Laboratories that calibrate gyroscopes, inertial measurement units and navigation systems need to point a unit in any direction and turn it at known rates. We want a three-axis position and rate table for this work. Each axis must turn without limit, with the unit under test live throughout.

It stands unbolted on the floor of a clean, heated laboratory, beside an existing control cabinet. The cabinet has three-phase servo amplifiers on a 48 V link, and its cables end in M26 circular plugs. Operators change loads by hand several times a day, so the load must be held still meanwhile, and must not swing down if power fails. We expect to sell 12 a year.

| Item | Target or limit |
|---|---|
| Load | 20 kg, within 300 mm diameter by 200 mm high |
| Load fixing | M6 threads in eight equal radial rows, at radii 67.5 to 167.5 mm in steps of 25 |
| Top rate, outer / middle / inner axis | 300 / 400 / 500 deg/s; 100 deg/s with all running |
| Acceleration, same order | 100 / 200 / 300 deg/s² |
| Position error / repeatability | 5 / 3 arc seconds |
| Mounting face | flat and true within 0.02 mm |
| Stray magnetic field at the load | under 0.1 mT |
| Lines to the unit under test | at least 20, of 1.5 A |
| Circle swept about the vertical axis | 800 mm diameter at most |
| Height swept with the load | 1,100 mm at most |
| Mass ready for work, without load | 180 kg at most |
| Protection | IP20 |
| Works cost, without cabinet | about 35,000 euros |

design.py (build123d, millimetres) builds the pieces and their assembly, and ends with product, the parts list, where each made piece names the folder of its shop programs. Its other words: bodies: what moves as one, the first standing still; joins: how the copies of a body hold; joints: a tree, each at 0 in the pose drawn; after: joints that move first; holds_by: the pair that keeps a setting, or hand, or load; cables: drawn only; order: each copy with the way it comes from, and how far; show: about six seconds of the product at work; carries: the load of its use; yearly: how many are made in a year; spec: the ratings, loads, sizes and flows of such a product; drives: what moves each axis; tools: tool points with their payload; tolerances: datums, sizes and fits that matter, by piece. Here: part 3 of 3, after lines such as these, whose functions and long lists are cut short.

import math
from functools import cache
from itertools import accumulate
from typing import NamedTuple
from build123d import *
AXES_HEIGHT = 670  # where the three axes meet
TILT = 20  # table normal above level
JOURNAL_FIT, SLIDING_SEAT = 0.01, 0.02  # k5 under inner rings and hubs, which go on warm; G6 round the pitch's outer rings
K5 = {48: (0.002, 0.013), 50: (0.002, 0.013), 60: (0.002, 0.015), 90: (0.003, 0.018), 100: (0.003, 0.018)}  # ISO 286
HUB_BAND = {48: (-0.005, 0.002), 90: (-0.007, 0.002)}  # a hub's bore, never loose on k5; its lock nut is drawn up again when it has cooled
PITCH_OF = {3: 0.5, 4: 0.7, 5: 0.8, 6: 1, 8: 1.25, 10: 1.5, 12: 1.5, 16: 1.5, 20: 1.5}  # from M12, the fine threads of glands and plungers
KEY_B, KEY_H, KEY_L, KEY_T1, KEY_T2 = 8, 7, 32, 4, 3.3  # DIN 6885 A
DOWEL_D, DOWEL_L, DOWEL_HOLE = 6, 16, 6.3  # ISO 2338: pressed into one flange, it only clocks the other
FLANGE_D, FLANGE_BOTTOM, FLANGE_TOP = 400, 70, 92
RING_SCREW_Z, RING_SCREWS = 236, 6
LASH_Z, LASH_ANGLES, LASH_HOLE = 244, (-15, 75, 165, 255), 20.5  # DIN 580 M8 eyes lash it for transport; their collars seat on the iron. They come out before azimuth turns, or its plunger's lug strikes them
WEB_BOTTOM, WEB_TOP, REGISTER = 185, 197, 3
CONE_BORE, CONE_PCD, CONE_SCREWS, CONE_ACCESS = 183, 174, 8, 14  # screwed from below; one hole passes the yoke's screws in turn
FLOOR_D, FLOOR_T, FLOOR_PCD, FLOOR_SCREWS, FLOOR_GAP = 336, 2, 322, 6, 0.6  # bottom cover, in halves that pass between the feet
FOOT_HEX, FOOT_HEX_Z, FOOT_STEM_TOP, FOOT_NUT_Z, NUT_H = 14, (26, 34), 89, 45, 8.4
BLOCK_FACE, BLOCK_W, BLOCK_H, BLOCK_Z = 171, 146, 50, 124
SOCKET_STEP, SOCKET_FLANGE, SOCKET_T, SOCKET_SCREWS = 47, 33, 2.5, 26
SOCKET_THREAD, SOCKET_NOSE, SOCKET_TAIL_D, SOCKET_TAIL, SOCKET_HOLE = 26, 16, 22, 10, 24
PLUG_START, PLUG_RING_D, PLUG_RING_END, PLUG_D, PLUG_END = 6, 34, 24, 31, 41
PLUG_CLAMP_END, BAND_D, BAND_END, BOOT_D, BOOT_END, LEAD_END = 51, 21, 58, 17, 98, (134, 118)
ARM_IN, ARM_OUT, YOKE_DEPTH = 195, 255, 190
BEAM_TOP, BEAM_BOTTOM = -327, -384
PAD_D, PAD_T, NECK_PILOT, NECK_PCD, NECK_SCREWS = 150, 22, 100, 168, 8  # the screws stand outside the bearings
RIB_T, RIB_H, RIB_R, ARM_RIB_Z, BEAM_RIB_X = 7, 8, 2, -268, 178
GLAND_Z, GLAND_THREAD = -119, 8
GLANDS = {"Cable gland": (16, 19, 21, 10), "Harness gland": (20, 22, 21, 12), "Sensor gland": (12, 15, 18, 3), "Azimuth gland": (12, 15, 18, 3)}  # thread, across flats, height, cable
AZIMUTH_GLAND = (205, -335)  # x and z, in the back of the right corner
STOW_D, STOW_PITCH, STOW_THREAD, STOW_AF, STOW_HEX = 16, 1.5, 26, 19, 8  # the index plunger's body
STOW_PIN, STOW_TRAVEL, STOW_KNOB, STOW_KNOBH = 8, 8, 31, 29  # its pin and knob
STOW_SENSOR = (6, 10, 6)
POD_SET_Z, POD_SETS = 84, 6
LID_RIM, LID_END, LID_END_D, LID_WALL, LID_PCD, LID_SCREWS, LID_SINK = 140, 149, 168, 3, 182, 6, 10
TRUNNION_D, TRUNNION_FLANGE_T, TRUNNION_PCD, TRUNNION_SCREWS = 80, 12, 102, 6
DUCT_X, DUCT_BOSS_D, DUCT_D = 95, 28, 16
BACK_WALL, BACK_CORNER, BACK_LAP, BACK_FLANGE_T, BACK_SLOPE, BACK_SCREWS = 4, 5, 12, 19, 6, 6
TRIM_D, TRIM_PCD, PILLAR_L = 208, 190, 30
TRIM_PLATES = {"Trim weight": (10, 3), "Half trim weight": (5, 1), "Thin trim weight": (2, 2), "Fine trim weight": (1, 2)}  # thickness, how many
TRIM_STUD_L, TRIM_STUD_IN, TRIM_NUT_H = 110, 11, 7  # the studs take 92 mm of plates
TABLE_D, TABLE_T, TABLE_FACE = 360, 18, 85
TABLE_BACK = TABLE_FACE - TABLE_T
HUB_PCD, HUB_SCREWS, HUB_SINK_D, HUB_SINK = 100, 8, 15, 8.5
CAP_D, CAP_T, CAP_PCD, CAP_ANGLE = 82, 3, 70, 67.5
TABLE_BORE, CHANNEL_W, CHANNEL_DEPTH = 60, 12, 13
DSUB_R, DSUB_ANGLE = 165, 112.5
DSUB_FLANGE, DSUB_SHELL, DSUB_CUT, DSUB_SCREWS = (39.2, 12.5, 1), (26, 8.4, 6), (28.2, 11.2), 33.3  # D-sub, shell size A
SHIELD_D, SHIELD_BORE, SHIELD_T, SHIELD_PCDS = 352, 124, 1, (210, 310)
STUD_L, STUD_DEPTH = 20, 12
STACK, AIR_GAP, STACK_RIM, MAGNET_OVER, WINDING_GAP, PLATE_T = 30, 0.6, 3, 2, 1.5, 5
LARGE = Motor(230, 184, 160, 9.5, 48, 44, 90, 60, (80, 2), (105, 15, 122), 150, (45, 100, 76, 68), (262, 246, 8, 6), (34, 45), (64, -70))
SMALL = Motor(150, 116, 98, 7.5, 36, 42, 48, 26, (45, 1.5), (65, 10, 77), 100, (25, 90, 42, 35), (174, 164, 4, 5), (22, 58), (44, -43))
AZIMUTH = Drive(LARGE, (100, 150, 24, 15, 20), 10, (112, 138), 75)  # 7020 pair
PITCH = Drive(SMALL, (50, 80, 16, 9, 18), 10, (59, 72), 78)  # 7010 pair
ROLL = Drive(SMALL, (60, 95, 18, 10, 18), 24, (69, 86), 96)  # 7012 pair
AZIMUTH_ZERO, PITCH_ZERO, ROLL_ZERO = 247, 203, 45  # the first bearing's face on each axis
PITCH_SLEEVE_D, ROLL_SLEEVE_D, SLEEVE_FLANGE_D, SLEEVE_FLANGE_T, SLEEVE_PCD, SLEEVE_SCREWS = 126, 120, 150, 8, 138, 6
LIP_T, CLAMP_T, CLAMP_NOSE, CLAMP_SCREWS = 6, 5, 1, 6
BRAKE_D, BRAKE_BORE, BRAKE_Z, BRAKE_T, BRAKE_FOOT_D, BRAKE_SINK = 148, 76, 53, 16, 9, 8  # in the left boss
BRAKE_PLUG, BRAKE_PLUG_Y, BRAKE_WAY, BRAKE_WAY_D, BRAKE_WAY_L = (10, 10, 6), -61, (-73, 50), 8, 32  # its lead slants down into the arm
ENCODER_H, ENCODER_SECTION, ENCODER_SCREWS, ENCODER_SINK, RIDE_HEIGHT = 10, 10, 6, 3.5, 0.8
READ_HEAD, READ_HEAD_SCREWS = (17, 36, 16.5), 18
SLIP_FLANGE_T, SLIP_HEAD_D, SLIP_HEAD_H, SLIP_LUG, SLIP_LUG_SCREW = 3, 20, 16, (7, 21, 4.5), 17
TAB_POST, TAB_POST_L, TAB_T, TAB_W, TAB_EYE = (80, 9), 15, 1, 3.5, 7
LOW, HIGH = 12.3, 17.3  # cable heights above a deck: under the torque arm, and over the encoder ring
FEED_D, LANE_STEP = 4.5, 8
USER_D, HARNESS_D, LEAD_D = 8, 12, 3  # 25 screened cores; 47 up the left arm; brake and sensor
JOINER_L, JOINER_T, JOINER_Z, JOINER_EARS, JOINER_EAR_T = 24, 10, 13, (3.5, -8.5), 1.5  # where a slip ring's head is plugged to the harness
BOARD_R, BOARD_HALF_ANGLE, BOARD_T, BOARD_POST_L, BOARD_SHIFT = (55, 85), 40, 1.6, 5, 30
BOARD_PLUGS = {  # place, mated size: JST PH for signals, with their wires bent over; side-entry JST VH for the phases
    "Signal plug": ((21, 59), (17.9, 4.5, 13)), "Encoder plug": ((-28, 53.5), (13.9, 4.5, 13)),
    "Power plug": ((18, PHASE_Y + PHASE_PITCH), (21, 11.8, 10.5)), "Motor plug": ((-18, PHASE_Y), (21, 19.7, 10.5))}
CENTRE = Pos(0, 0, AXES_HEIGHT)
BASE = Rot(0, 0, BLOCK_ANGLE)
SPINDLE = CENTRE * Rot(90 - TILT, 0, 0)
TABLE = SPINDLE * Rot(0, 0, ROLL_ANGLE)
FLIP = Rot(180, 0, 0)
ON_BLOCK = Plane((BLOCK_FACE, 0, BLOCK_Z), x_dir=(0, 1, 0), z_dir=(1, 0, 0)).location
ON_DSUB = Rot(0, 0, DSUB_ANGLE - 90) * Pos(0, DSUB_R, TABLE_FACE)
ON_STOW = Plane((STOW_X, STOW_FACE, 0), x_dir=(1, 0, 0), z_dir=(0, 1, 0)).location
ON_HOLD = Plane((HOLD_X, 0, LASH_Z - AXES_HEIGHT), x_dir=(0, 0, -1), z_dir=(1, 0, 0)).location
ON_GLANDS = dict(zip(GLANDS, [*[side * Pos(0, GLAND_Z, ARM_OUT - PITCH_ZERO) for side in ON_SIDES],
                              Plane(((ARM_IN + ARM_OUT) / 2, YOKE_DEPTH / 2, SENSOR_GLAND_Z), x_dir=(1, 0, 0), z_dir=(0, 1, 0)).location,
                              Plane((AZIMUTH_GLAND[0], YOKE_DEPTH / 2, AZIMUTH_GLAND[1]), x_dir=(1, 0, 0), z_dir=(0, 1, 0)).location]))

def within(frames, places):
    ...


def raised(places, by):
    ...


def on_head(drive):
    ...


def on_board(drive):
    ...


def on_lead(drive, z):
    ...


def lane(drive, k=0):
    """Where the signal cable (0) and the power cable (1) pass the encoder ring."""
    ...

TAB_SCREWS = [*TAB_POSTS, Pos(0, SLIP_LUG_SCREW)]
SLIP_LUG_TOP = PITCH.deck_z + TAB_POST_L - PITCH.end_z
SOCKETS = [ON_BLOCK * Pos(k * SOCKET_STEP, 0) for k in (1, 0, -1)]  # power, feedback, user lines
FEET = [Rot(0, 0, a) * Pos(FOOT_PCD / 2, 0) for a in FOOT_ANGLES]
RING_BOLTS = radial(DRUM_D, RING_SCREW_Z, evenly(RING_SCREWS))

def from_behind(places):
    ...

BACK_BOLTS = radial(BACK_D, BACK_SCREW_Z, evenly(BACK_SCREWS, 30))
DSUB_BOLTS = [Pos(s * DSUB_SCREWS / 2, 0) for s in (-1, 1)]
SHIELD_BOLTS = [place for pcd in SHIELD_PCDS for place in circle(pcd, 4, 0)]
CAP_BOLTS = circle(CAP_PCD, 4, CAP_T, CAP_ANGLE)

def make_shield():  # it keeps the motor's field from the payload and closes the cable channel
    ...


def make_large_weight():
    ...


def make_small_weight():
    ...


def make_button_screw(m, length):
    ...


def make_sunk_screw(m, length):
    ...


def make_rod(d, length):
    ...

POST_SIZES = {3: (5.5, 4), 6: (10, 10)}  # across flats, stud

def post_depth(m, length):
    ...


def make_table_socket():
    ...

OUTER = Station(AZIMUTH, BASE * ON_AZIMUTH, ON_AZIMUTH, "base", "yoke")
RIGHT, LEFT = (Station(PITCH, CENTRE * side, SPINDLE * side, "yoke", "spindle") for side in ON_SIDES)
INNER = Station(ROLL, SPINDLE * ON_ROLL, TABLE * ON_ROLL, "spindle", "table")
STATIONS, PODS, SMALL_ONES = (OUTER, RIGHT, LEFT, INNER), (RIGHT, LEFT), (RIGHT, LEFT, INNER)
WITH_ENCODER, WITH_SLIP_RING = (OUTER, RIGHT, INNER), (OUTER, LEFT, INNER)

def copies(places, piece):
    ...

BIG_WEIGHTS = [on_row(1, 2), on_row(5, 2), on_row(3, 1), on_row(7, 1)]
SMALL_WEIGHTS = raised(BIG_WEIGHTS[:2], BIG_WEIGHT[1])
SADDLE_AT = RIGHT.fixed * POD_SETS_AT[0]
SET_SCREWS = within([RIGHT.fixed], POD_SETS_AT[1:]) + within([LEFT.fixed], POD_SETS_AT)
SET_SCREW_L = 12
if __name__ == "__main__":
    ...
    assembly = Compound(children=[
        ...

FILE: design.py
        *copies(within([TABLE], raised(CAP_BOLTS, TABLE_FACE - CAP_T)), make_sunk_screw(3, 8)),  # Centre cap screw
        TABLE * Pos(0, 0, TABLE_BACK - SHIELD_T) * make_shield(),  # Magnetic shield-1
        *copies(within([TABLE], from_behind(raised(SHIELD_BOLTS, TABLE_BACK - SHIELD_T))), make_button_screw(3, 6)),  # Shield screw
        TABLE * ON_DSUB * make_table_socket(),  # Table socket-1
        *copies(within([TABLE * ON_DSUB], raised(DSUB_BOLTS, DSUB_FLANGE[2])), make_button_screw(3, 6)),  # Table socket screw
        *copies(within([TABLE], raised(BIG_WEIGHTS + SMALL_WEIGHTS, STUD_L / 2)), make_rod(6, STUD_L)),  # Weight stud
        *copies(within([TABLE], BIG_WEIGHTS), make_large_weight()),  # Large weight
        *copies(within([TABLE], SMALL_WEIGHTS), make_small_weight()),  # Small weight
    ])


# ---------------------------------------------------------------- order of assembly
bodies = {"base": [], "yoke": [], "spindle": [], "table": [], "stow pin": [], "azimuth pin": []}
joins = []


def point(frame, *xyz):
    return [round(v, 3) for v in (frame * Pos(*xyz)).position]


def way(frame, *xyz):
    return [round(v, 5) for v in (frame * Pos(*xyz)).position - frame.position]


def named(piece, n=1, batch=0):
    """The copies of a piece: the batch-th lot of n."""
    return [f"{piece}-{batch * n + k + 1}" for k in range(n)]


def put(frame, travel, **copies_by_body):
    """One step: these copies come in along the frame's z."""
    for body, names in copies_by_body.items():
        bodies[body.replace("_", " ")] += [name for name in names if name[0] != "@"]
    return {"put": [name for names in copies_by_body.values() for name in names], "from": way(frame, 0, 0, 1), "travel": travel}


def one_by_one(places, travel, body, names):
    return [put(place, travel, **{body: [name]}) for place, name in zip(places, names)]


def group(name, steps, frame, travel):
    return [{"group": name, "steps": steps}, put(frame, travel, base=["@" + name])]


class Fitter:
    """The steps that the four drives share."""

    def __init__(self, station, title, axis):
        self.s, self.title, self.axis = station, title, axis
        self.pod = PODS.index(station) if station in PODS else 0
        self.shaft = f"Trunnion-{self.pod + 1}" if station in PODS else f"{axis} shaft-1"
        self.hub_copy = "Brake hub-1" if station is LEFT else f"{axis} hub-1"

    def of(self, piece, among, n=1):
        return named(piece, n, among.index(self.s))

    def sized(self, piece, among=SMALL_ONES):
        return [f"Azimuth {piece.lower()}-1"] if self.s is OUTER else self.of(piece, among)

    def still(self, names, travel=40, frame=None):
        return put(frame or self.s.fixed, travel, **{self.s.on: names})

    def moving(self, names, travel=40, frame=None):
        return put(frame or self.s.fixed, travel, **{self.s.moves: names})

    def bearings(self, frame, first):
        outer, balls, inner = (named(f"{self.axis} bearing {part}", 2, self.pod) for part in ("outer ring", "balls", "inner ring"))
        joins.extend([ring, self.shaft, "press"] for ring in inner)  # on k5 journals
        one, two = (put(frame, 140, **{self.s.on: [outer[k]], self.s.moves: [inner[k], balls[k]]}) for k in (first, 1 - first))
        return [one, self.still(named(f"{self.axis} outer spacer", 1, self.pod), 130, frame), self.moving(named(f"{self.axis} inner spacer", 1, self.pod), 130, frame), two]

    def clamp(self):
        return [self.still(named(f"{self.axis} clamp ring", 1, self.pod), 100), self.still(self.of("Clamp ring screw", SMALL_ONES, CLAMP_SCREWS))]

    def key(self):
        step = self.moving(self.of("Key", STATIONS))
        return [{"put": step["put"], "path": [way(self.s.turning, 6, 0, 0), way(self.s.turning, 0, 0, 130)]}]

    def hub(self):
        joins.append([self.hub_copy, self.shaft, "press"])
        return [self.moving([self.hub_copy], 140), self.moving(self.sized("Lock nut"), 90)]

    def rotor(self):
        """It goes in after the stator is screwed down, and slides on the hub all the way."""
        joins.append([*self.sized("Rotor"), self.hub_copy, "glue"])
        return self.moving(self.sized("Rotor"), 110)

    def stator(self, housing):
        joins.append([*self.sized("Stator"), housing, "glue"])
        return self.still(self.sized("Stator") + self.sized("Windings"), 70)

    def deck(self, screws):
        """End plate, then encoder, slip ring and board."""
        s, steps = self.s, [self.still(self.sized("End plate"), 80), self.still(screws, 80), self.still(self.of("Cable clip", STATIONS)), self.still(self.of("Clip screw", STATIONS))]
        if s in WITH_ENCODER:
            steps += [self.moving(self.sized("Encoder ring", WITH_ENCODER[1:]), 70), self.moving(self.of("Encoder ring screw", WITH_ENCODER, ENCODER_SCREWS)),
                      self.still(self.of("Read head", WITH_ENCODER), 70), self.still(self.of("Read head screw", WITH_ENCODER, 2))]
        if s in WITH_SLIP_RING:
            body, head, plug, joiner = (self.sized(piece, WITH_SLIP_RING[1:]) for piece in ("Slip ring body", "Slip ring head", "Slip ring plug", "Harness connector"))
            ring = [put(s.fixed, 20, **{s.moves: body, s.on: head})]
            if s is not INNER:  # the harness hangs out through the shaft, is plugged on outside, and goes back in with the slip ring
                ring.append(self.moving(plug, 20, s.fixed * FLIP))
            steps += [*group(f"{self.title} slip ring", ring, s.fixed, 220),
                      self.moving(self.of("Slip ring screw", WITH_SLIP_RING, 3)), self.still(self.of("Torque arm post", WITH_SLIP_RING, 2)),
                      self.still(self.of("Torque arm", WITH_SLIP_RING), 50), self.still(self.of("Torque arm screw", WITH_SLIP_RING, len(TAB_SCREWS))),
                      self.still(self.of("Connector post", WITH_SLIP_RING, 2)), self.still(joiner, 70), self.still(self.of("Connector screw", WITH_SLIP_RING, 2))]
        board, plugs = self.of("Axis board", STATIONS), [self.of(name, STATIONS)[0] for name in BOARD_PLUGS]
        joins.extend([plug, *board, "solder"] for plug in plugs)
        return [*steps, self.still(self.of("Board post", STATIONS, 3)), *group(f"{self.title} board", [self.still(board), self.still(plugs, 20)], s.fixed, 60),
                self.still(self.of("Board screw", STATIONS, 3))]

    def dowel(self, host, frame):
        joins.append([*self.of("Dowel", STATIONS), host, "press"])
        return self.moving(self.of("Dowel", STATIONS), 20, frame)


def fit_base():
    outer, top, bottom, block = Fitter(OUTER, "azimuth", "Azimuth"), Location(), FLIP, BASE * ON_BLOCK
    steps = [put(top, 50, base=["Base-1"]), put(top, 20, base=["Earth washer-1"]), put(top, 20, base=["Earth bolt-1"]), put(top, 60, base=["Ring cover-1"]),
             *one_by_one(within([BASE], RING_BOLTS), 20, "base", named("Ring cover screw", RING_SCREWS))]
    yoke = [put(top, 50, yoke=["Yoke-1"]), *[put(place, 12, yoke=named(name)) for name, place in ON_GLANDS.items()],  # the harness is laid in it on the bench
            outer.dowel("Yoke-1", bottom), put(bottom, 30, yoke=["Azimuth shaft-1"]), put(bottom, 40, yoke=named("Yoke screw", NECK_SCREWS)),
            put(bottom, 170, base=["Bearing cap-1"]), *outer.bearings(bottom, first=0), *outer.key()]
    steps += [*group("yoke and shaft", yoke, top, 170), outer.still(named("Bearing cap screw", CONE_SCREWS), 130), *outer.hub(),
              *group("azimuth stator", [outer.still(["Stator housing-1"]), outer.stator("Stator housing-1")], bottom, 130),
              outer.still(named("Stator housing screw", LARGE.plate[2]), 80), outer.rotor(), *outer.deck(named("Azimuth plate screw", LARGE.plate[2]))]
    steps += [
        put(block, 40, base=["Connector block-1"]), put(block, 40, base=named("Block screw", 4)), put(block, 30, base=["Power socket-1", "Signal socket-1", "User socket-1"]),
        put(block, 30, base=named("Socket screw", 12))]
    for k in range(len(FEET)):
        foot = [put(top, 20, base=named("Foot stem", 1, k) + named("Foot pad", 1, k)), *one_by_one([top] * 2, 60, "base", named("Foot nut", 1, k) + named("Foot jam nut", 1, k))]
        steps += group(f"foot {k + 1}", foot, bottom, 40)
    for half, side in zip(named("Bottom cover", 2), (-1, 1)):  # each half slides in between two feet
        steps.append({"put": put(bottom, 0, base=[half])["put"], "path": [way(BASE, 0, 0, -10), way(BASE, 0, side * FLOOR_D / 4, 0), way(BASE, FLANGE_D, 0, 0)]})
    return [*steps, put(bottom, 20, base=named("Bottom cover screw", FLOOR_SCREWS))]


def fit_spindle():
    """Its harness is laid through the duct on the bench, and hangs out of the left stub."""
    inner, front = Fitter(INNER, "roll", "Roll"), SPINDLE
    sleeve = [inner.still(["Roll sleeve-1"]), *inner.bearings(INNER.fixed, first=0), *inner.clamp(), inner.moving(["Roll shaft-1"], 160, front), *inner.key()]
    steps = [inner.still(["Spindle housing-1"]), inner.stator("Spindle housing-1"), *group("roll cartridge", sleeve, front, 180),
             inner.still(named("Roll sleeve screw", SLEEVE_SCREWS), 40, front), *inner.hub(), inner.rotor(), *inner.deck(named("Roll plate screw", SMALL.plate[2])),
             *[Fitter(s, "", "Pitch").dowel("Spindle housing-1", s.fixed) for s in PODS],
             inner.still(named("Pillar", 4))]
    return group("spindle", steps, Location(), 250)


def fit_pod(station, title):
    pod = Fitter(station, title, "Pitch")
    k, housing = pod.pod, f"Pod-{pod.pod + 1}"
    brake = [put(station.fixed, 90, yoke=["Brake body-1"], spindle=["Brake disc-1"]), pod.still(named("Brake screw", 3))] if station is LEFT else []
    sets = slice(0, POD_SETS - 1) if station is RIGHT else slice(POD_SETS - 1, None)
    return [pod.moving(named("Trunnion", 1, k), 140), pod.moving(named("Trunnion screw", TRUNNION_SCREWS, k), 140),
            pod.still(named("Pitch sleeve", 1, k), 150), pod.still(named("Pitch sleeve screw", SLEEVE_SCREWS, k), 60),
            *([pod.still(["Locating ring-1"], 140)] if station is RIGHT else []), *pod.bearings(station.fixed, first=0), *pod.clamp(), *pod.key(), *brake, *pod.hub(),
            *group(f"{title} pod", [pod.still([housing]), pod.stator(housing)], station.fixed, 70), pod.still(named("Pod screw", SMALL.plate[2], k), 70),
            *one_by_one(SET_SCREWS[sets], 20, "yoke", named("Stator set screw", len(SET_SCREWS))[sets]), pod.rotor(), *pod.deck(named("Pod plate screw", SMALL.plate[2], k)),
            pod.still(named("Pod cover", 1, k), 20), pod.still(named("Pod cover screw", LID_SCREWS, k), 30)]


def fit_table():
    inner, front, back = Fitter(INNER, "roll", "Roll"), TABLE, INNER.fixed
    plate = [put(front, 20, table=["Table-1"]), inner.dowel("Table-1", back), put(front, 30, table=["Table socket-1"]), put(front, 20, table=named("Table socket screw", 2)),
             put(back, 20, table=["Magnetic shield-1"]), put(back, 20, table=named("Shield screw", len(SHIELD_BOLTS)))]
    plug = put(front, 110, table=["Slip ring plug-2"])  # on the table's lead, pushed home before the table comes down
    return [plug, *group("table", plate, front, 60), put(front, 40, table=named("Table screw", HUB_SCREWS)), put(front, 20, table=["Centre cap-1"]),
            put(front, 20, table=named("Centre cap screw", 4)), put(front, 30, table=named("Weight stud", 4)), put(front, 30, table=named("Large weight", 4)),
            put(front, 30, table=named("Weight stud", 2, 2)), put(front, 30, table=named("Small weight", 2))]


def fit_trim():
    """The pitch is balanced last, when all is wired."""
    back = INNER.fixed
    plates = [copy for name, (_, count) in TRIM_PLATES.items() for copy in named(name, count)]
    screws = [{"put": put(place, 0, spindle=[name])["put"], "path": [way(place, 0, 0, 20), way(back, 0, 0, 250)]}
              for place, name in zip(within([SPINDLE], BACK_BOLTS), named("Rear cover screw", BACK_SCREWS))]
    return [put(back, 40, spindle=named("Trim stud", 4)), *one_by_one([back] * len(plates), TRIM_STUD_L, "spindle", plates), put(back, 70, spindle=named("Trim nut", 4)),
            put(back, 150, spindle=["Rear cover-1"]), *screws]


def fit_last():
    rear, block = ON_STOW, BASE * ON_BLOCK
    return [put(rear, 40, yoke=["Stow plunger body-1"], stow_pin=["Stow plunger pin-1"]),
            put(ON_HOLD, 40, yoke=["Stow plunger body-2"], azimuth_pin=["Stow plunger pin-2"]), put(SADDLE_AT, 20, yoke=["Cable saddle-1"]), put(SADDLE_AT, 30, yoke=["Saddle screw-1"]),
            put(rear, 20, yoke=named("Hatch", 4)), put(rear, 20, yoke=named("Hatch screw", 8)), put(block, 30, base=["Dust cap-1"]),
            *[put(block, 30, base=[f"Cable plug{part}-{k}" for part in ("", " bush", " boot")]) for k in (1, 2)]]


order = fit_base() + fit_spindle() + fit_pod(RIGHT, "right") + fit_pod(LEFT, "left") + fit_table() + fit_trim() + fit_last()


# ---------------------------------------------------------------- cables
def cable(d, finish, body, corners):
    """A cable from corner to corner, each rounded at a little over three diameters."""
    spots = [Vector(*c) for c in corners]
    heads = [(b - a).normalized() for a, b in zip(spots, spots[1:])]
    through = [(spots[0], heads[0])]
    for spot, before, after in zip(spots[1:], heads, heads[1:]):
        cut = 3.1 * d * math.tan(math.radians(before.get_angle(after)) / 2)
        through += [(spot - before * cut, before), (spot + after * cut, after)] if cut > 1 else [(spot, (before + after).normalized())]
    through.append((spots[-1], heads[-1]))
    return {"d": d, "finish": finish, "through": [[body, [round(v, 2) for v in at], [round(v, 4) for v in head]] for at, head in through]}


def along(frame, *corners):
    return [point(frame, *c) for c in corners]


SIGNAL, POWER, USER = "grey plastic", "orange plastic", "blue plastic"


def joiner_end(s, x, side):
    """Where a cable meets the harness connector: from outside (-1) or from the slip ring's head (1)."""
    return along(s.fixed, (x, s.drive.motor.joiner[1] + side * JOINER_L / 2, s.drive.deck_z + HIGH))


def plug_end(drive):
    return drive.end_z - drive.motor.slip[1] - drive.motor.plug[1]


def plug_side(drive, name, side):
    (x, y), size = BOARD_PLUGS[name]
    return x + side * size[0] / 2, y + on_board(drive).position.Y


def own_leads(s):
    """Motor and read head to the board."""
    d, (mx, my), (ex, ey) = s.drive, plug_side(s.drive, "Motor plug", -1), plug_side(s.drive, "Encoder plug", -1)
    (lx, ly, lz), hx = on_lead(d, d.plate_z - WINDING_GAP).position, on_head(d).position.X
    leads = [cable(4, POWER, s.on, along(s.fixed, (lx, ly, lz), (lx, ly, d.deck_z + LOW), (mx - 13, my - 2, d.deck_z + LOW), (mx, my, d.deck_z + LOW)))]
    if s in WITH_ENCODER:
        corners = ((hx, READ_HEAD[1] / 2, LOW), (hx, READ_HEAD[1] / 2 + 5, LOW), (hx, ey - 18, HIGH), (ex - 12, ey, HIGH), (ex, ey, HIGH))
        leads.append(cable(4, SIGNAL, s.on, along(s.fixed, *[(x, y, d.deck_z + z) for x, y, z in corners])))
    return leads


def to_board(s, name):
    """Round the encoder ring and through the clip, into the power or the signal plug."""
    power = name == "Power plug"
    d, (x, y), out, height = s.drive, plug_side(s.drive, name, 1), lane(s.drive, power), LOW if power else HIGH
    return along(s.fixed, *[(u, v, d.deck_z + w) for u, v, w in ((out, 0.5 * -out, LOW), (out, 0.58 * out, LOW), (x + 14, y - 0.5, height), (x, y, height))])


def into_head(s, x):
    rim = math.sqrt((SLIP_HEAD_D / 2) ** 2 - x * x)
    return joiner_end(s, x, 1) + along(s.fixed, (x, -rim, s.drive.deck_z + HIGH))

def base_cables():
    tail, z, deck, width = SOCKET_TAIL - BLOCK_FACE, AZIMUTH_ZERO - BLOCK_Z, AZIMUTH.deck_z, LARGE.joiner[0]
    out = []
    for k, finish in zip((-1, 0, 1), (POWER, SIGNAL, USER)):
        x, end = k * SOCKET_STEP - 4, k * (width / 2 - USER_D)
        out.append(cable(USER_D, finish, "base", along(OUTER.fixed, (x, tail, z + 3), (x, -141, z + 3), (end, -99, deck + HIGH)) + joiner_end(OUTER, end, -1)))
        out.append(cable(USER_D, finish, "base", into_head(OUTER, k * USER_D)))
    for k, name, finish in ((-1, "Power plug", POWER), (0, "Signal plug", SIGNAL)):
        x, over = k * SOCKET_STEP + 3, deck + 27 - 5 * k
        out.append(cable(FEED_D, finish, "base", along(OUTER.fixed, (x, tail, z + 6), (x, -141, z + 6), (x, -116 + 8 * (k + 1), over), (60, -96 + 8 * (k + 1), over)) + to_board(OUTER, name)))
    return out


ARM_MIDDLE, BEAM_MIDDLE = (ARM_IN + ARM_OUT) / 2, (BEAM_TOP + BEAM_BOTTOM) / 2 + 4


def up_the_yoke(side, offset, *more):
    """From the azimuth slip ring's plug through the crossbeam and the rib windows; more: further (x, z) in the arm."""
    sign, start = (1 if side is RIGHT else -1), AZIMUTH_ZERO - plug_end(AZIMUTH) - AXES_HEIGHT
    inside = [(7, start), (7, BEAM_MIDDLE), (ARM_MIDDLE - 60, BEAM_MIDDLE), (ARM_MIDDLE, BEAM_MIDDLE + 60), (ARM_MIDDLE, ARM_RIB_Z + 18), *more]
    return along(CENTRE, *[(sign * x, sign * offset, z) for x, z in inside])


def up_the_arm(side, offset, bend_z, end_y, end_z):
    """On through the gland, and back in under the pod."""
    inside = up_the_yoke(side, offset, (ARM_MIDDLE - 15, GLAND_Z - 70), (ARM_MIDDLE - 15, GLAND_Z))
    return inside + along(side.fixed, (offset, GLAND_Z, bend_z), (offset, end_y, PITCH.deck_z + end_z))


def brake_lead():
    (y, z), slant = BRAKE_WAY, 26
    way_in = along(LEFT.fixed, (0, y - slant, z - slant), (0, y, z), (0, BRAKE_PLUG_Y - BRAKE_PLUG[1] / 2, z))
    return cable(LEAD_D, POWER, "yoke", up_the_yoke(LEFT, 9, (ARM_MIDDLE, GLAND_Z + 6)) + way_in)


def sensor_lead():
    gland, sensor = CENTRE * ON_GLANDS["Sensor gland"], STOW_AF / 2 + STOW_SENSOR[1]
    outside = along(gland, (0, 0, -40), (0, 0, 30)) + along(CENTRE * ON_STOW, (0, sensor + 15, STOW_HEX / 2), (0, sensor, STOW_HEX / 2))
    return cable(LEAD_D, "black rubber", "yoke", up_the_yoke(RIGHT, 9) + outside)


def azimuth_sensor_lead():
    """Out through the corner's back, and down to the plunger under the crossbeam."""
    gland, sensor = CENTRE * ON_GLANDS["Azimuth gland"], STOW_AF / 2 + STOW_SENSOR[1]
    drop = AXES_HEIGHT + AZIMUTH_GLAND[1] - LASH_Z
    outside = along(gland, (0, 0, -40), (0, 0, 30), (0, drop, 30)) + along(CENTRE * ON_HOLD, (0, sensor + 15, STOW_HEX / 2), (0, sensor, STOW_HEX / 2))
    return cable(LEAD_D, "black rubber", "yoke", up_the_yoke(RIGHT, 12.5)[:3] + outside)


def yoke_cables():
    """The left bundle ends in the harness connector, where the left motor's lines branch off."""
    width, middle = SMALL.joiner

    def branch(name, y):
        return along(LEFT.fixed, (width / 2, y, PITCH.deck_z + HIGH), (lane(PITCH, name == "Power plug"), y, PITCH.deck_z + LOW)) + to_board(LEFT, name)[1:]

    return [
        cable(HARNESS_D, "black rubber", "yoke", up_the_arm(LEFT, 0, 89, -71, HIGH) + joiner_end(LEFT, 0, -1)),
        cable(USER_D + 1, USER, "yoke", into_head(LEFT, 0)),
        cable(FEED_D, POWER, "yoke", branch("Power plug", middle)),
        cable(FEED_D, SIGNAL, "yoke", branch("Signal plug", middle + 6)),
        cable(FEED_D, "black rubber", "yoke", up_the_arm(RIGHT, 2.4, 83, -73, LOW) + to_board(RIGHT, "Power plug")),
        cable(FEED_D, "black rubber", "yoke", up_the_arm(RIGHT, -2.4, 83, -70, LOW) + to_board(RIGHT, "Signal plug")),
        brake_lead(), sensor_lead(), azimuth_sensor_lead()]


def spindle_cables():
    start = -plug_end(PITCH) - PITCH_ZERO

    def duct(v, offset, height):
        return along(SPINDLE, (start, v, offset), (offset - DUCT_X, v, offset)) + along(INNER.fixed, (v, offset - DUCT_X, ROLL.deck_z + height))

    return [cable(USER_D, USER, "spindle", duct(-3.5, 0, HIGH) + joiner_end(INNER, -3.5, -1)),
            cable(USER_D, USER, "spindle", into_head(INNER, -3.5)),
            cable(FEED_D, POWER, "spindle", duct(3, -2.6, LOW) + to_board(INNER, "Power plug")),
            cable(FEED_D, SIGNAL, "spindle", duct(3, 2.6, LOW) + to_board(INNER, "Signal plug"))]


def table_cable():
    frame, channel = TABLE * Rot(0, 0, DSUB_ANGLE), TABLE_BACK + CHANNEL_DEPTH - USER_D / 2 - 0.5
    return cable(USER_D, USER, "table", along(frame, (0, 0, ROLL_ZERO - plug_end(ROLL)), (0, 0, channel), (DSUB_R - (DSUB_CUT[1] - 0.6) / 2, 0, channel)))


def cabinet_leads():
    return [cable(BOOT_D - 1, "black fabric", "base", along(BASE * socket, (0, 0, BOOT_END), (0, 0, BOOT_END + 10), (0, -droop, end))) for socket, end, droop in zip(SOCKETS, LEAD_END, (10, 3))]


# ---------------------------------------------------------------- product
CREAM, SILVER = "#e2d3b0 paint", "anodised aluminium"
ALUMINIUM, CAST_ALUMINIUM, SHAFT_STEEL, STEEL, STAINLESS = "aluminium 6061-T6", "aluminium A356", "alloy steel 42CrMo4", "steel C45", "stainless steel 304"


def thread(male, d, pitch, z0, z1, at=Location()):
    return {"male": male, "d": d, "pitch": pitch, "from": point(at, 0, 0, z0), "to": point(at, 0, 0, z1)}


def bought(name, material, finish, grams, *threads):
    return {"bought": name, "material": material, "finish": finish, "grams": grams} | ({"threads": list(threads)} if threads else {})


MADE = {
    "Base": ("cast iron", CREAM), "Ring cover": (ALUMINIUM, "#8c8e98 anodised aluminium"), "Bottom cover": ("aluminium 5052-H32", CREAM), "Connector block": (ALUMINIUM, SILVER),
    "Bearing cap": (ALUMINIUM, CREAM), "Azimuth shaft": (SHAFT_STEEL, "steel"), "Azimuth hub": (STEEL, "steel"), "Stator housing": (ALUMINIUM, "aluminium"),
    "Azimuth end plate": (ALUMINIUM, "aluminium"), "Yoke": (CAST_ALUMINIUM, CREAM), "Hatch": ("aluminium 5052-H32", CREAM), "Pitch sleeve": (STEEL, CREAM),
    "Trunnion": (SHAFT_STEEL, "blackened steel"), "Pitch hub": (STEEL, "steel"), "Brake hub": (STEEL, "steel"), "Pod": (ALUMINIUM, SILVER), "Pod cover": (ALUMINIUM, SILVER),
    "Spindle housing": (CAST_ALUMINIUM, "black paint"), "Roll sleeve": (STEEL, "blackened steel"), "Roll shaft": (SHAFT_STEEL, "steel"), "Roll hub": (STEEL, "steel"),
    **{name: ("mild steel S235", "zinc steel") for name in TRIM_PLATES}, "Rear cover": (ALUMINIUM, SILVER), "End plate": (ALUMINIUM, "aluminium"), "Torque arm": (STAINLESS, "stainless steel"),
    "Locating ring": (STAINLESS, "stainless steel"),
    "Axis board": ("FR4", "green"), "Table": (STAINLESS, "stainless steel"), "Centre cap": (STAINLESS, "stainless steel"),
    "Magnetic shield": ("steel DC01", "zinc steel"),
    "Large weight": (STEEL, "zinc steel"), "Small weight": (STEEL, "zinc steel"),
    **{f"{axis} {part} spacer": (STEEL, "steel") for axis in ("Azimuth", "Pitch", "Roll") for part in ("inner", "outer")},
    **{f"{axis} clamp ring": (STEEL, "blackened steel") for axis in ("Pitch", "Roll")}}
STANDARD = {  # screws, studs and posts on the moving links go in with medium thread locker
    "Foot nut": "ISO4032 M10", "Foot jam nut": "ISO4035 M10", "Earth washer": "ISO7089 M6", "Earth bolt": "ISO4017 M6x12", "Ring cover screw": "ISO10642 M4x12", "Bottom cover screw": "ISO7380 M4x10",
    "Block screw": "ISO4762 M4x30", "Socket screw": "ISO7380 M3x8", "Bearing cap screw": "ISO4762 M6x65", "Yoke screw": "ISO4762 M8x25",
    "Stator housing screw": "ISO4762 M6x60", "Azimuth plate screw": "ISO4762 M6x16", "Hatch screw": "ISO7380 M4x8", "Pitch sleeve screw": "ISO4762 M5x18", "Trunnion screw": "ISO4762 M6x25",
    "Pod screw": "ISO4762 M5x45", "Stator set screw": f"ISO4026 M5x{SET_SCREW_L}", "Saddle screw": "ISO4762 M5x12", "Pod cover screw": "ISO4762 M3x8",
    "Roll sleeve screw": "ISO4762 M5x18", "Roll plate screw": "ISO4762 M5x16", "Trim stud": f"ROD M6x{TRIM_STUD_L}", "Trim nut": "ISO7040 M6",
    "Clip screw": "ISO4762 M3x8", "Connector screw": "ISO4762 M3x5", "Pod plate screw": "ISO4762 M5x16", "Brake screw": "ISO4762 M4x25",
    "Rear cover screw": "ISO7380 M4x10", "Clamp ring screw": "ISO4762 M4x12", "Dowel": f"ISO2338 {DOWEL_D}x{DOWEL_L}", "Encoder ring screw": "ISO4762 M3x12",
    "Read head screw": "ISO4762 M3x20", "Slip ring screw": "ISO4762 M3x8", "Torque arm screw": "ISO4762 M3x5", "Board screw": "ISO4762 M3x5",
    "Table screw": "ISO4762 M8x20", "Centre cap screw": "ISO10642 M3x8", "Shield screw": "ISO7380 M3x6", "Table socket screw": "ISO7380 M3x6", "Weight stud": f"ROD M6x{STUD_L}"}
BRIGHT_SCREWS = ("Socket screw", "Centre cap screw", "Pod cover screw", "Stator set screw", "Table screw")

pieces = {name: {"folder": name.lower().replace(" ", "_"), "material": material, "finish": finish} for name, (material, finish) in MADE.items()}
pieces |= {name: {"bought": size} | ({"finish": "stainless steel"} if name in BRIGHT_SCREWS else {}) for name, size in STANDARD.items()}
pieces["Base"]["threads"] = [thread(False, 10, 1.5, FLANGE_BOTTOM, FLANGE_TOP, foot) for foot in FEET]
for axis, drive, number, grams in (("Azimuth", AZIMUTH, 7020, 1250), ("Pitch", PITCH, 7010, 250), ("Roll", ROLL, 7012, 410)):
    name = "angular contact ball bearing {} AC P4, {} x {} x {}".format(number, *drive.bearing[:3])
    for part, share in (("outer ring", 0.42), ("inner ring", 0.34), ("balls", 0.24)):
        pieces[f"{axis} bearing {part}"] = bought(name, "bearing steel", "brass" if part == "balls" else "ground steel", round(grams * share))
for prefix, motor, rating, ways, grams in (("Azimuth ", LARGE, "25 N m, 48 V, 5 A", 72, (3100, 1300, 1550, 400, 300, 380, 140, 60)),
                                           ("", SMALL, "10.8 N m, 48 V, 3.5 A", 45, (1450, 520, 700, 130, 190, 70, 60, 35))):
    motor_name = f"frameless torque motor {motor.od} x {STACK}, bore {motor.bore}, {rating}, slow winding with thermistor"
    slip_name = "capsule slip ring {} x {}, {} ways, gold contacts, 2 A signals and 5 A power, with a keyed push-pull plug of 5 A contacts".format(*motor.slip[:2], ways)
    units = {"stator": (motor_name, "laminated silicon steel", "steel"), "windings": (motor_name, "copper, potted", "copper"),
             "rotor": (motor_name, "steel ring with neodymium magnets", "nickel"),
             "lock nut": ("bearing lock nut M{}x{}, KM sizes, with a locking insert".format(*motor.thread), "steel", "blackened steel", thread(False, *motor.thread, 0, motor.nut[1])),
             "encoder ring": (f"absolute optical encoder ring {motor.ring}, 26 bit, taper mount", "stainless steel", "stainless steel"),
             "slip ring body": (slip_name, "aluminium", "black anodised aluminium"), "slip ring head": (slip_name, "brass and epoxy", "brass", thread(False, 3, 0.5, 0, -SLIP_LUG[2], Pos(0, SLIP_LUG_SCREW, SLIP_LUG_TOP))),
             "slip ring plug": (slip_name, "aluminium", "nickel")}
    for (part, (name, material, finish, *threads)), mass in zip(units.items(), grams):
        pieces[(prefix + part).capitalize()] = bought(name, material, finish, mass, *threads)
for piece, m, length, grams in (("Board post", 3, BOARD_POST_L, 1.2), ("Torque arm post", 3, TAB_POST_L, 3.3), ("Connector post", 3, TAB_POST_L, 3.3), ("Pillar", 6, PILLAR_L, 20)):
    metal = "zinc steel" if m == 6 else "brass"
    pieces[piece] = bought(f"male-female hexagon standoff M{m} x {length} + {POST_SIZES[m][1]}, {metal}", metal, metal, grams,
                           thread(True, m, PITCH_OF[m], 0, -POST_SIZES[m][1]), thread(False, m, PITCH_OF[m], length, length - post_depth(m, length)))
FOOT, PLUG, PLUNGER = "levelling foot M10 x 55, steel base 58, 350 kg", "circular cable plug M26, straight, with cable clamp and boot", "index plunger M16x1.5, pin 8, travel 8, with rest position and position sensor"
BRAKE = f"flat spring-applied brake {BRAKE_D} x {BRAKE_T}, 32 N m, 24 V, 1 A to release and 0.3 A to hold, with varistor and plug"
GLAND_RANGES = {12: "2.5 to 6", 16: "4.5 to 10", 20: "7 to 13"}  # the right arm's has a two-hole insert
SOCKET_NOSE_THREAD, COUPLING_THREAD = thread(True, SOCKET_THREAD, 1.5, PLUG_START - 1, SOCKET_NOSE), thread(False, SOCKET_THREAD, 1.5, PLUG_START, SOCKET_NOSE)
pieces |= {
    "Foot stem": bought(FOOT, "steel", "nickel", 50, thread(True, 10, 1.5, FOOT_HEX_Z[1], FOOT_STEM_TOP)), "Foot pad": bought(FOOT, "steel", "nickel", 310),
    "Power socket": bought("circular connector M26, square flange, 14 crimp contacts, 250 V, 13 A", "aluminium", "#16241c paint", 32, SOCKET_NOSE_THREAD),
    "Signal socket": bought("circular connector M26, square flange, 41 crimp contacts, 60 V, 3 A", "aluminium", "#16241c paint", 32, SOCKET_NOSE_THREAD),
    "User socket": bought("circular connector M26, square flange, 26 crimp contacts, 60 V, 3 A, alternate key position", "aluminium", "#16241c paint", 32, SOCKET_NOSE_THREAD),
    "Cable plug": bought(PLUG, "aluminium", "#1d7a48 paint", 62, COUPLING_THREAD), "Cable plug bush": bought(PLUG, "rubber", "#c2282a plastic", 2),
    "Cable plug boot": bought(PLUG, "rubber", "black rubber", 12), "Dust cap": bought("screw dust cap M26", "PP", "#b4b8b6 plastic", 5, COUPLING_THREAD),
    **{name: bought(f"cable gland M{d} x 1.5, cable {GLAND_RANGES[d]} mm, nylon", "pa6", "black plastic", d / 2, thread(True, d, PITCH_OF[d], 0, -GLAND_THREAD))
       for name, (d, *_) in GLANDS.items()},
    "Brake body": bought(BRAKE, "steel", "zinc steel", 1400), "Brake disc": bought(BRAKE, "steel with linings", "black", 200),
    "Cable clip": bought("snap-in clip for two 4.5 mm cables, screw mount", "pa6", "white plastic", 1),
    **{name: bought(f"rectangular connector, crimp contacts, {power} of 13 A and {signal} of 3 A, keyed and latched pair with ears", "PBT", "black plastic", grams)
       for name, power, signal, grams in (("Harness connector", 6, 37, 22), ("Azimuth harness connector", 9, 51, 32))},
    "Cable saddle": bought("cable tie saddle 16 x 13 x 20, screw mount", "pa6", "black plastic", 3),
    "Stow plunger body": bought(PLUNGER, "zinc steel", "zinc steel", 35, thread(True, STOW_D, STOW_PITCH, -1, -STOW_THREAD)),
    "Stow plunger pin": bought(PLUNGER, "steel pin, blackened, with a pa6 knob", "black", 35),
    "Key": bought(f"parallel key DIN6885 A {KEY_B} x {KEY_H} x {KEY_L}, steel C45", "steel C45", "bright steel", 13),
    "Read head": bought("absolute optical encoder read head, BiSS-C, 5 V, 0.25 A", "zinc", "dark grey paint", 18),
    "Table socket": bought("D-sub connector DA-26 socket, crimp contacts, 3 A", "steel and PBT", "nickel", 9),
    "Signal plug": bought("JST PH connector, 8 pins, header and plug, 2 A", "pa6", "white plastic", 1), "Encoder plug": bought("JST PH connector, 6 pins, header and plug, 2 A", "pa6", "white plastic", 1),
    "Power plug": bought("JST VH connector, 3 pins, side-entry header and plug, 10 A", "pa6", "white plastic", 2), "Motor plug": bought("JST VH connector, 5 pins, side-entry header and plug, 10 A", "pa6", "white plastic", 3)}


def band(d, z, size):
    """The limits of the round face of this diameter at this height."""
    return {"at": [0, 0, z], "d": d, "size": size}


def k5_seat(d, z):
    return band(d + JOURNAL_FIT, z, [round(limit - JOURNAL_FIT, 3) for limit in K5[d]])


tolerances = {"Base": {"features": [band(AZIMUTH.bearing[1], AZIMUTH_ZERO - AZIMUTH.bearings_end / 2, "H6"), band(LARGE.plate[0], WEB_BOTTOM - REGISTER / 3, "H8")]}}
for drive, shaft_name, hub_names in ((AZIMUTH, "Azimuth shaft", ["Azimuth hub"]), (PITCH, "Trunnion", ["Pitch hub", "Brake hub"]), (ROLL, "Roll shaft", ["Roll hub"])):
    tolerances[shaft_name] = {"features": [k5_seat(drive.bearing[0], drive.bearings_end / 2), k5_seat(drive.motor.seat, drive.key_z)]}
    tolerances |= {name: {"features": [band(drive.motor.seat, drive.key_z, list(HUB_BAND[drive.motor.seat]))]} for name in hub_names}

AXES = point(CENTRE, 0, 0, 0)
product = {
    "name": "Three-axis position and rate table",
    "yearly": 12,
    "pieces": pieces,
    "bodies": bodies,
    "joins": joins,
    "tolerances": tolerances,
    "joints": [
        {"name": "azimuth", "type": "hinge", "on": "base", "moves": "yoke", "at": point(OUTER.fixed, 0, 0, AZIMUTH.bearings_end / 2), "axis": [0, 0, 1]},
        {"name": "pitch", "type": "hinge", "on": "yoke", "moves": "spindle", "at": AXES, "axis": [1, 0, 0]},
        {"name": "roll", "type": "hinge", "on": "spindle", "moves": "table", "at": AXES, "axis": way(SPINDLE, 0, 0, 1)},
        {"name": "stow", "type": "slide", "on": "yoke", "moves": "stow pin", "at": point(CENTRE * ON_STOW, 0, 0, 0), "axis": [0, -1, 0], "range": [0, STOW_TRAVEL],
         "after": {"pitch": TILT - 90}, "holds_by": ["Stow plunger pin-1", "Stow plunger body-1"]},
        {"name": "azimuth stow", "type": "slide", "on": "yoke", "moves": "azimuth pin", "at": point(CENTRE * ON_HOLD, 0, 0, 0), "axis": [-1, 0, 0], "range": [0, STOW_TRAVEL],
         "holds_by": ["Stow plunger pin-2", "Stow plunger body-2"]}],
    "drives": [
        {"joint": "azimuth", "by": ["Azimuth stator-1", "Azimuth rotor-1"], "rated": 25, "peak": 50, "speed": 300, "brake": False},
        {"joint": "pitch", "by": ["Stator-1", "Rotor-1"], "rated": 21.6, "peak": 44, "speed": 400, "brake": True},
        {"joint": "roll", "by": ["Stator-3", "Rotor-3"], "rated": 10.8, "peak": 20, "speed": 500, "brake": False}],
    "tools": [{"on": "Table-1", "at": point(TABLE, 0, 0, TABLE_FACE), "payload_kg": 20}],
    "carries": [{"on": ["Table-1"], "newtons": 200}],
    # The cabinet, with amplifiers, computer and the two-channel stop, is left out. The stop brakes the axes electrically, then cuts the 48 V and the 24 V.
    # 48 V motor link, power socket: azimuth 5 A (10 A peak) straight to its board; each pitch motor 3.5 A (7 A peak) through the azimuth
    #   slip ring and up its arm; roll 3.5 A (6.5 A peak) through the azimuth and pitch slip rings. A phase has two 5 A ways in a slip ring
    #   and its plug, one 13 A contact in a harness connector, and one of 10 A on a board.
    # 24 V, 1 A, feedback socket: the pitch amplifier's brake output, through the azimuth slip ring and up the left arm to the brake.
    # 12 V, 1 A, feedback socket: each axis board makes 5 V for its read head, and passes BiSS-C and the winding's thermistor back.
    #   The two plungers' sensors are in series on this rail, and keep the drives off unless both pins are out.
    # User lines, 24 of 2 A and earth, capped socket: through all three slip rings to the table's D-sub.
    # Ways in use: 66 of the azimuth slip ring's 72, 39 of the pitch's 45, 25 of the roll's 45.
    # Each slip ring has a harness connector at its head and a plug at its far end. The harness behind that plug is 150 longer than its way,
    #   so that the plug comes out of the shaft; that slack, and the ties to the yoke's ribs, are left out
    # The pitch is balanced; without power its brake holds 1.5 times the motors' rated torque. The load is changed with the table up,
    #   where the trim plates hang plumb, and both plungers in.
    # Azimuth is upright and has a plunger but no brake. Roll has neither, and is balanced by the weights on the table. No fans.
    "cables": [*cabinet_leads(), *base_cables(), *yoke_cables(), *spindle_cables(), table_cable(), *[lead for s in STATIONS for lead in own_leads(s)]],
    "order": order,
    "show": [{"move": {"pitch": TILT - 90}, "seconds": 1}, {"move": {"roll": 360}, "seconds": 1.2}, {"move": {"azimuth": 180, "pitch": TILT}, "seconds": 1.6},
             {"move": {"azimuth": 360, "pitch": 360, "roll": 720}, "seconds": 3.6}],
    "spec": {"grams": 150000, "volts": 48, "ip": 20, "mates": [["Table-1", "M6"]]},
}
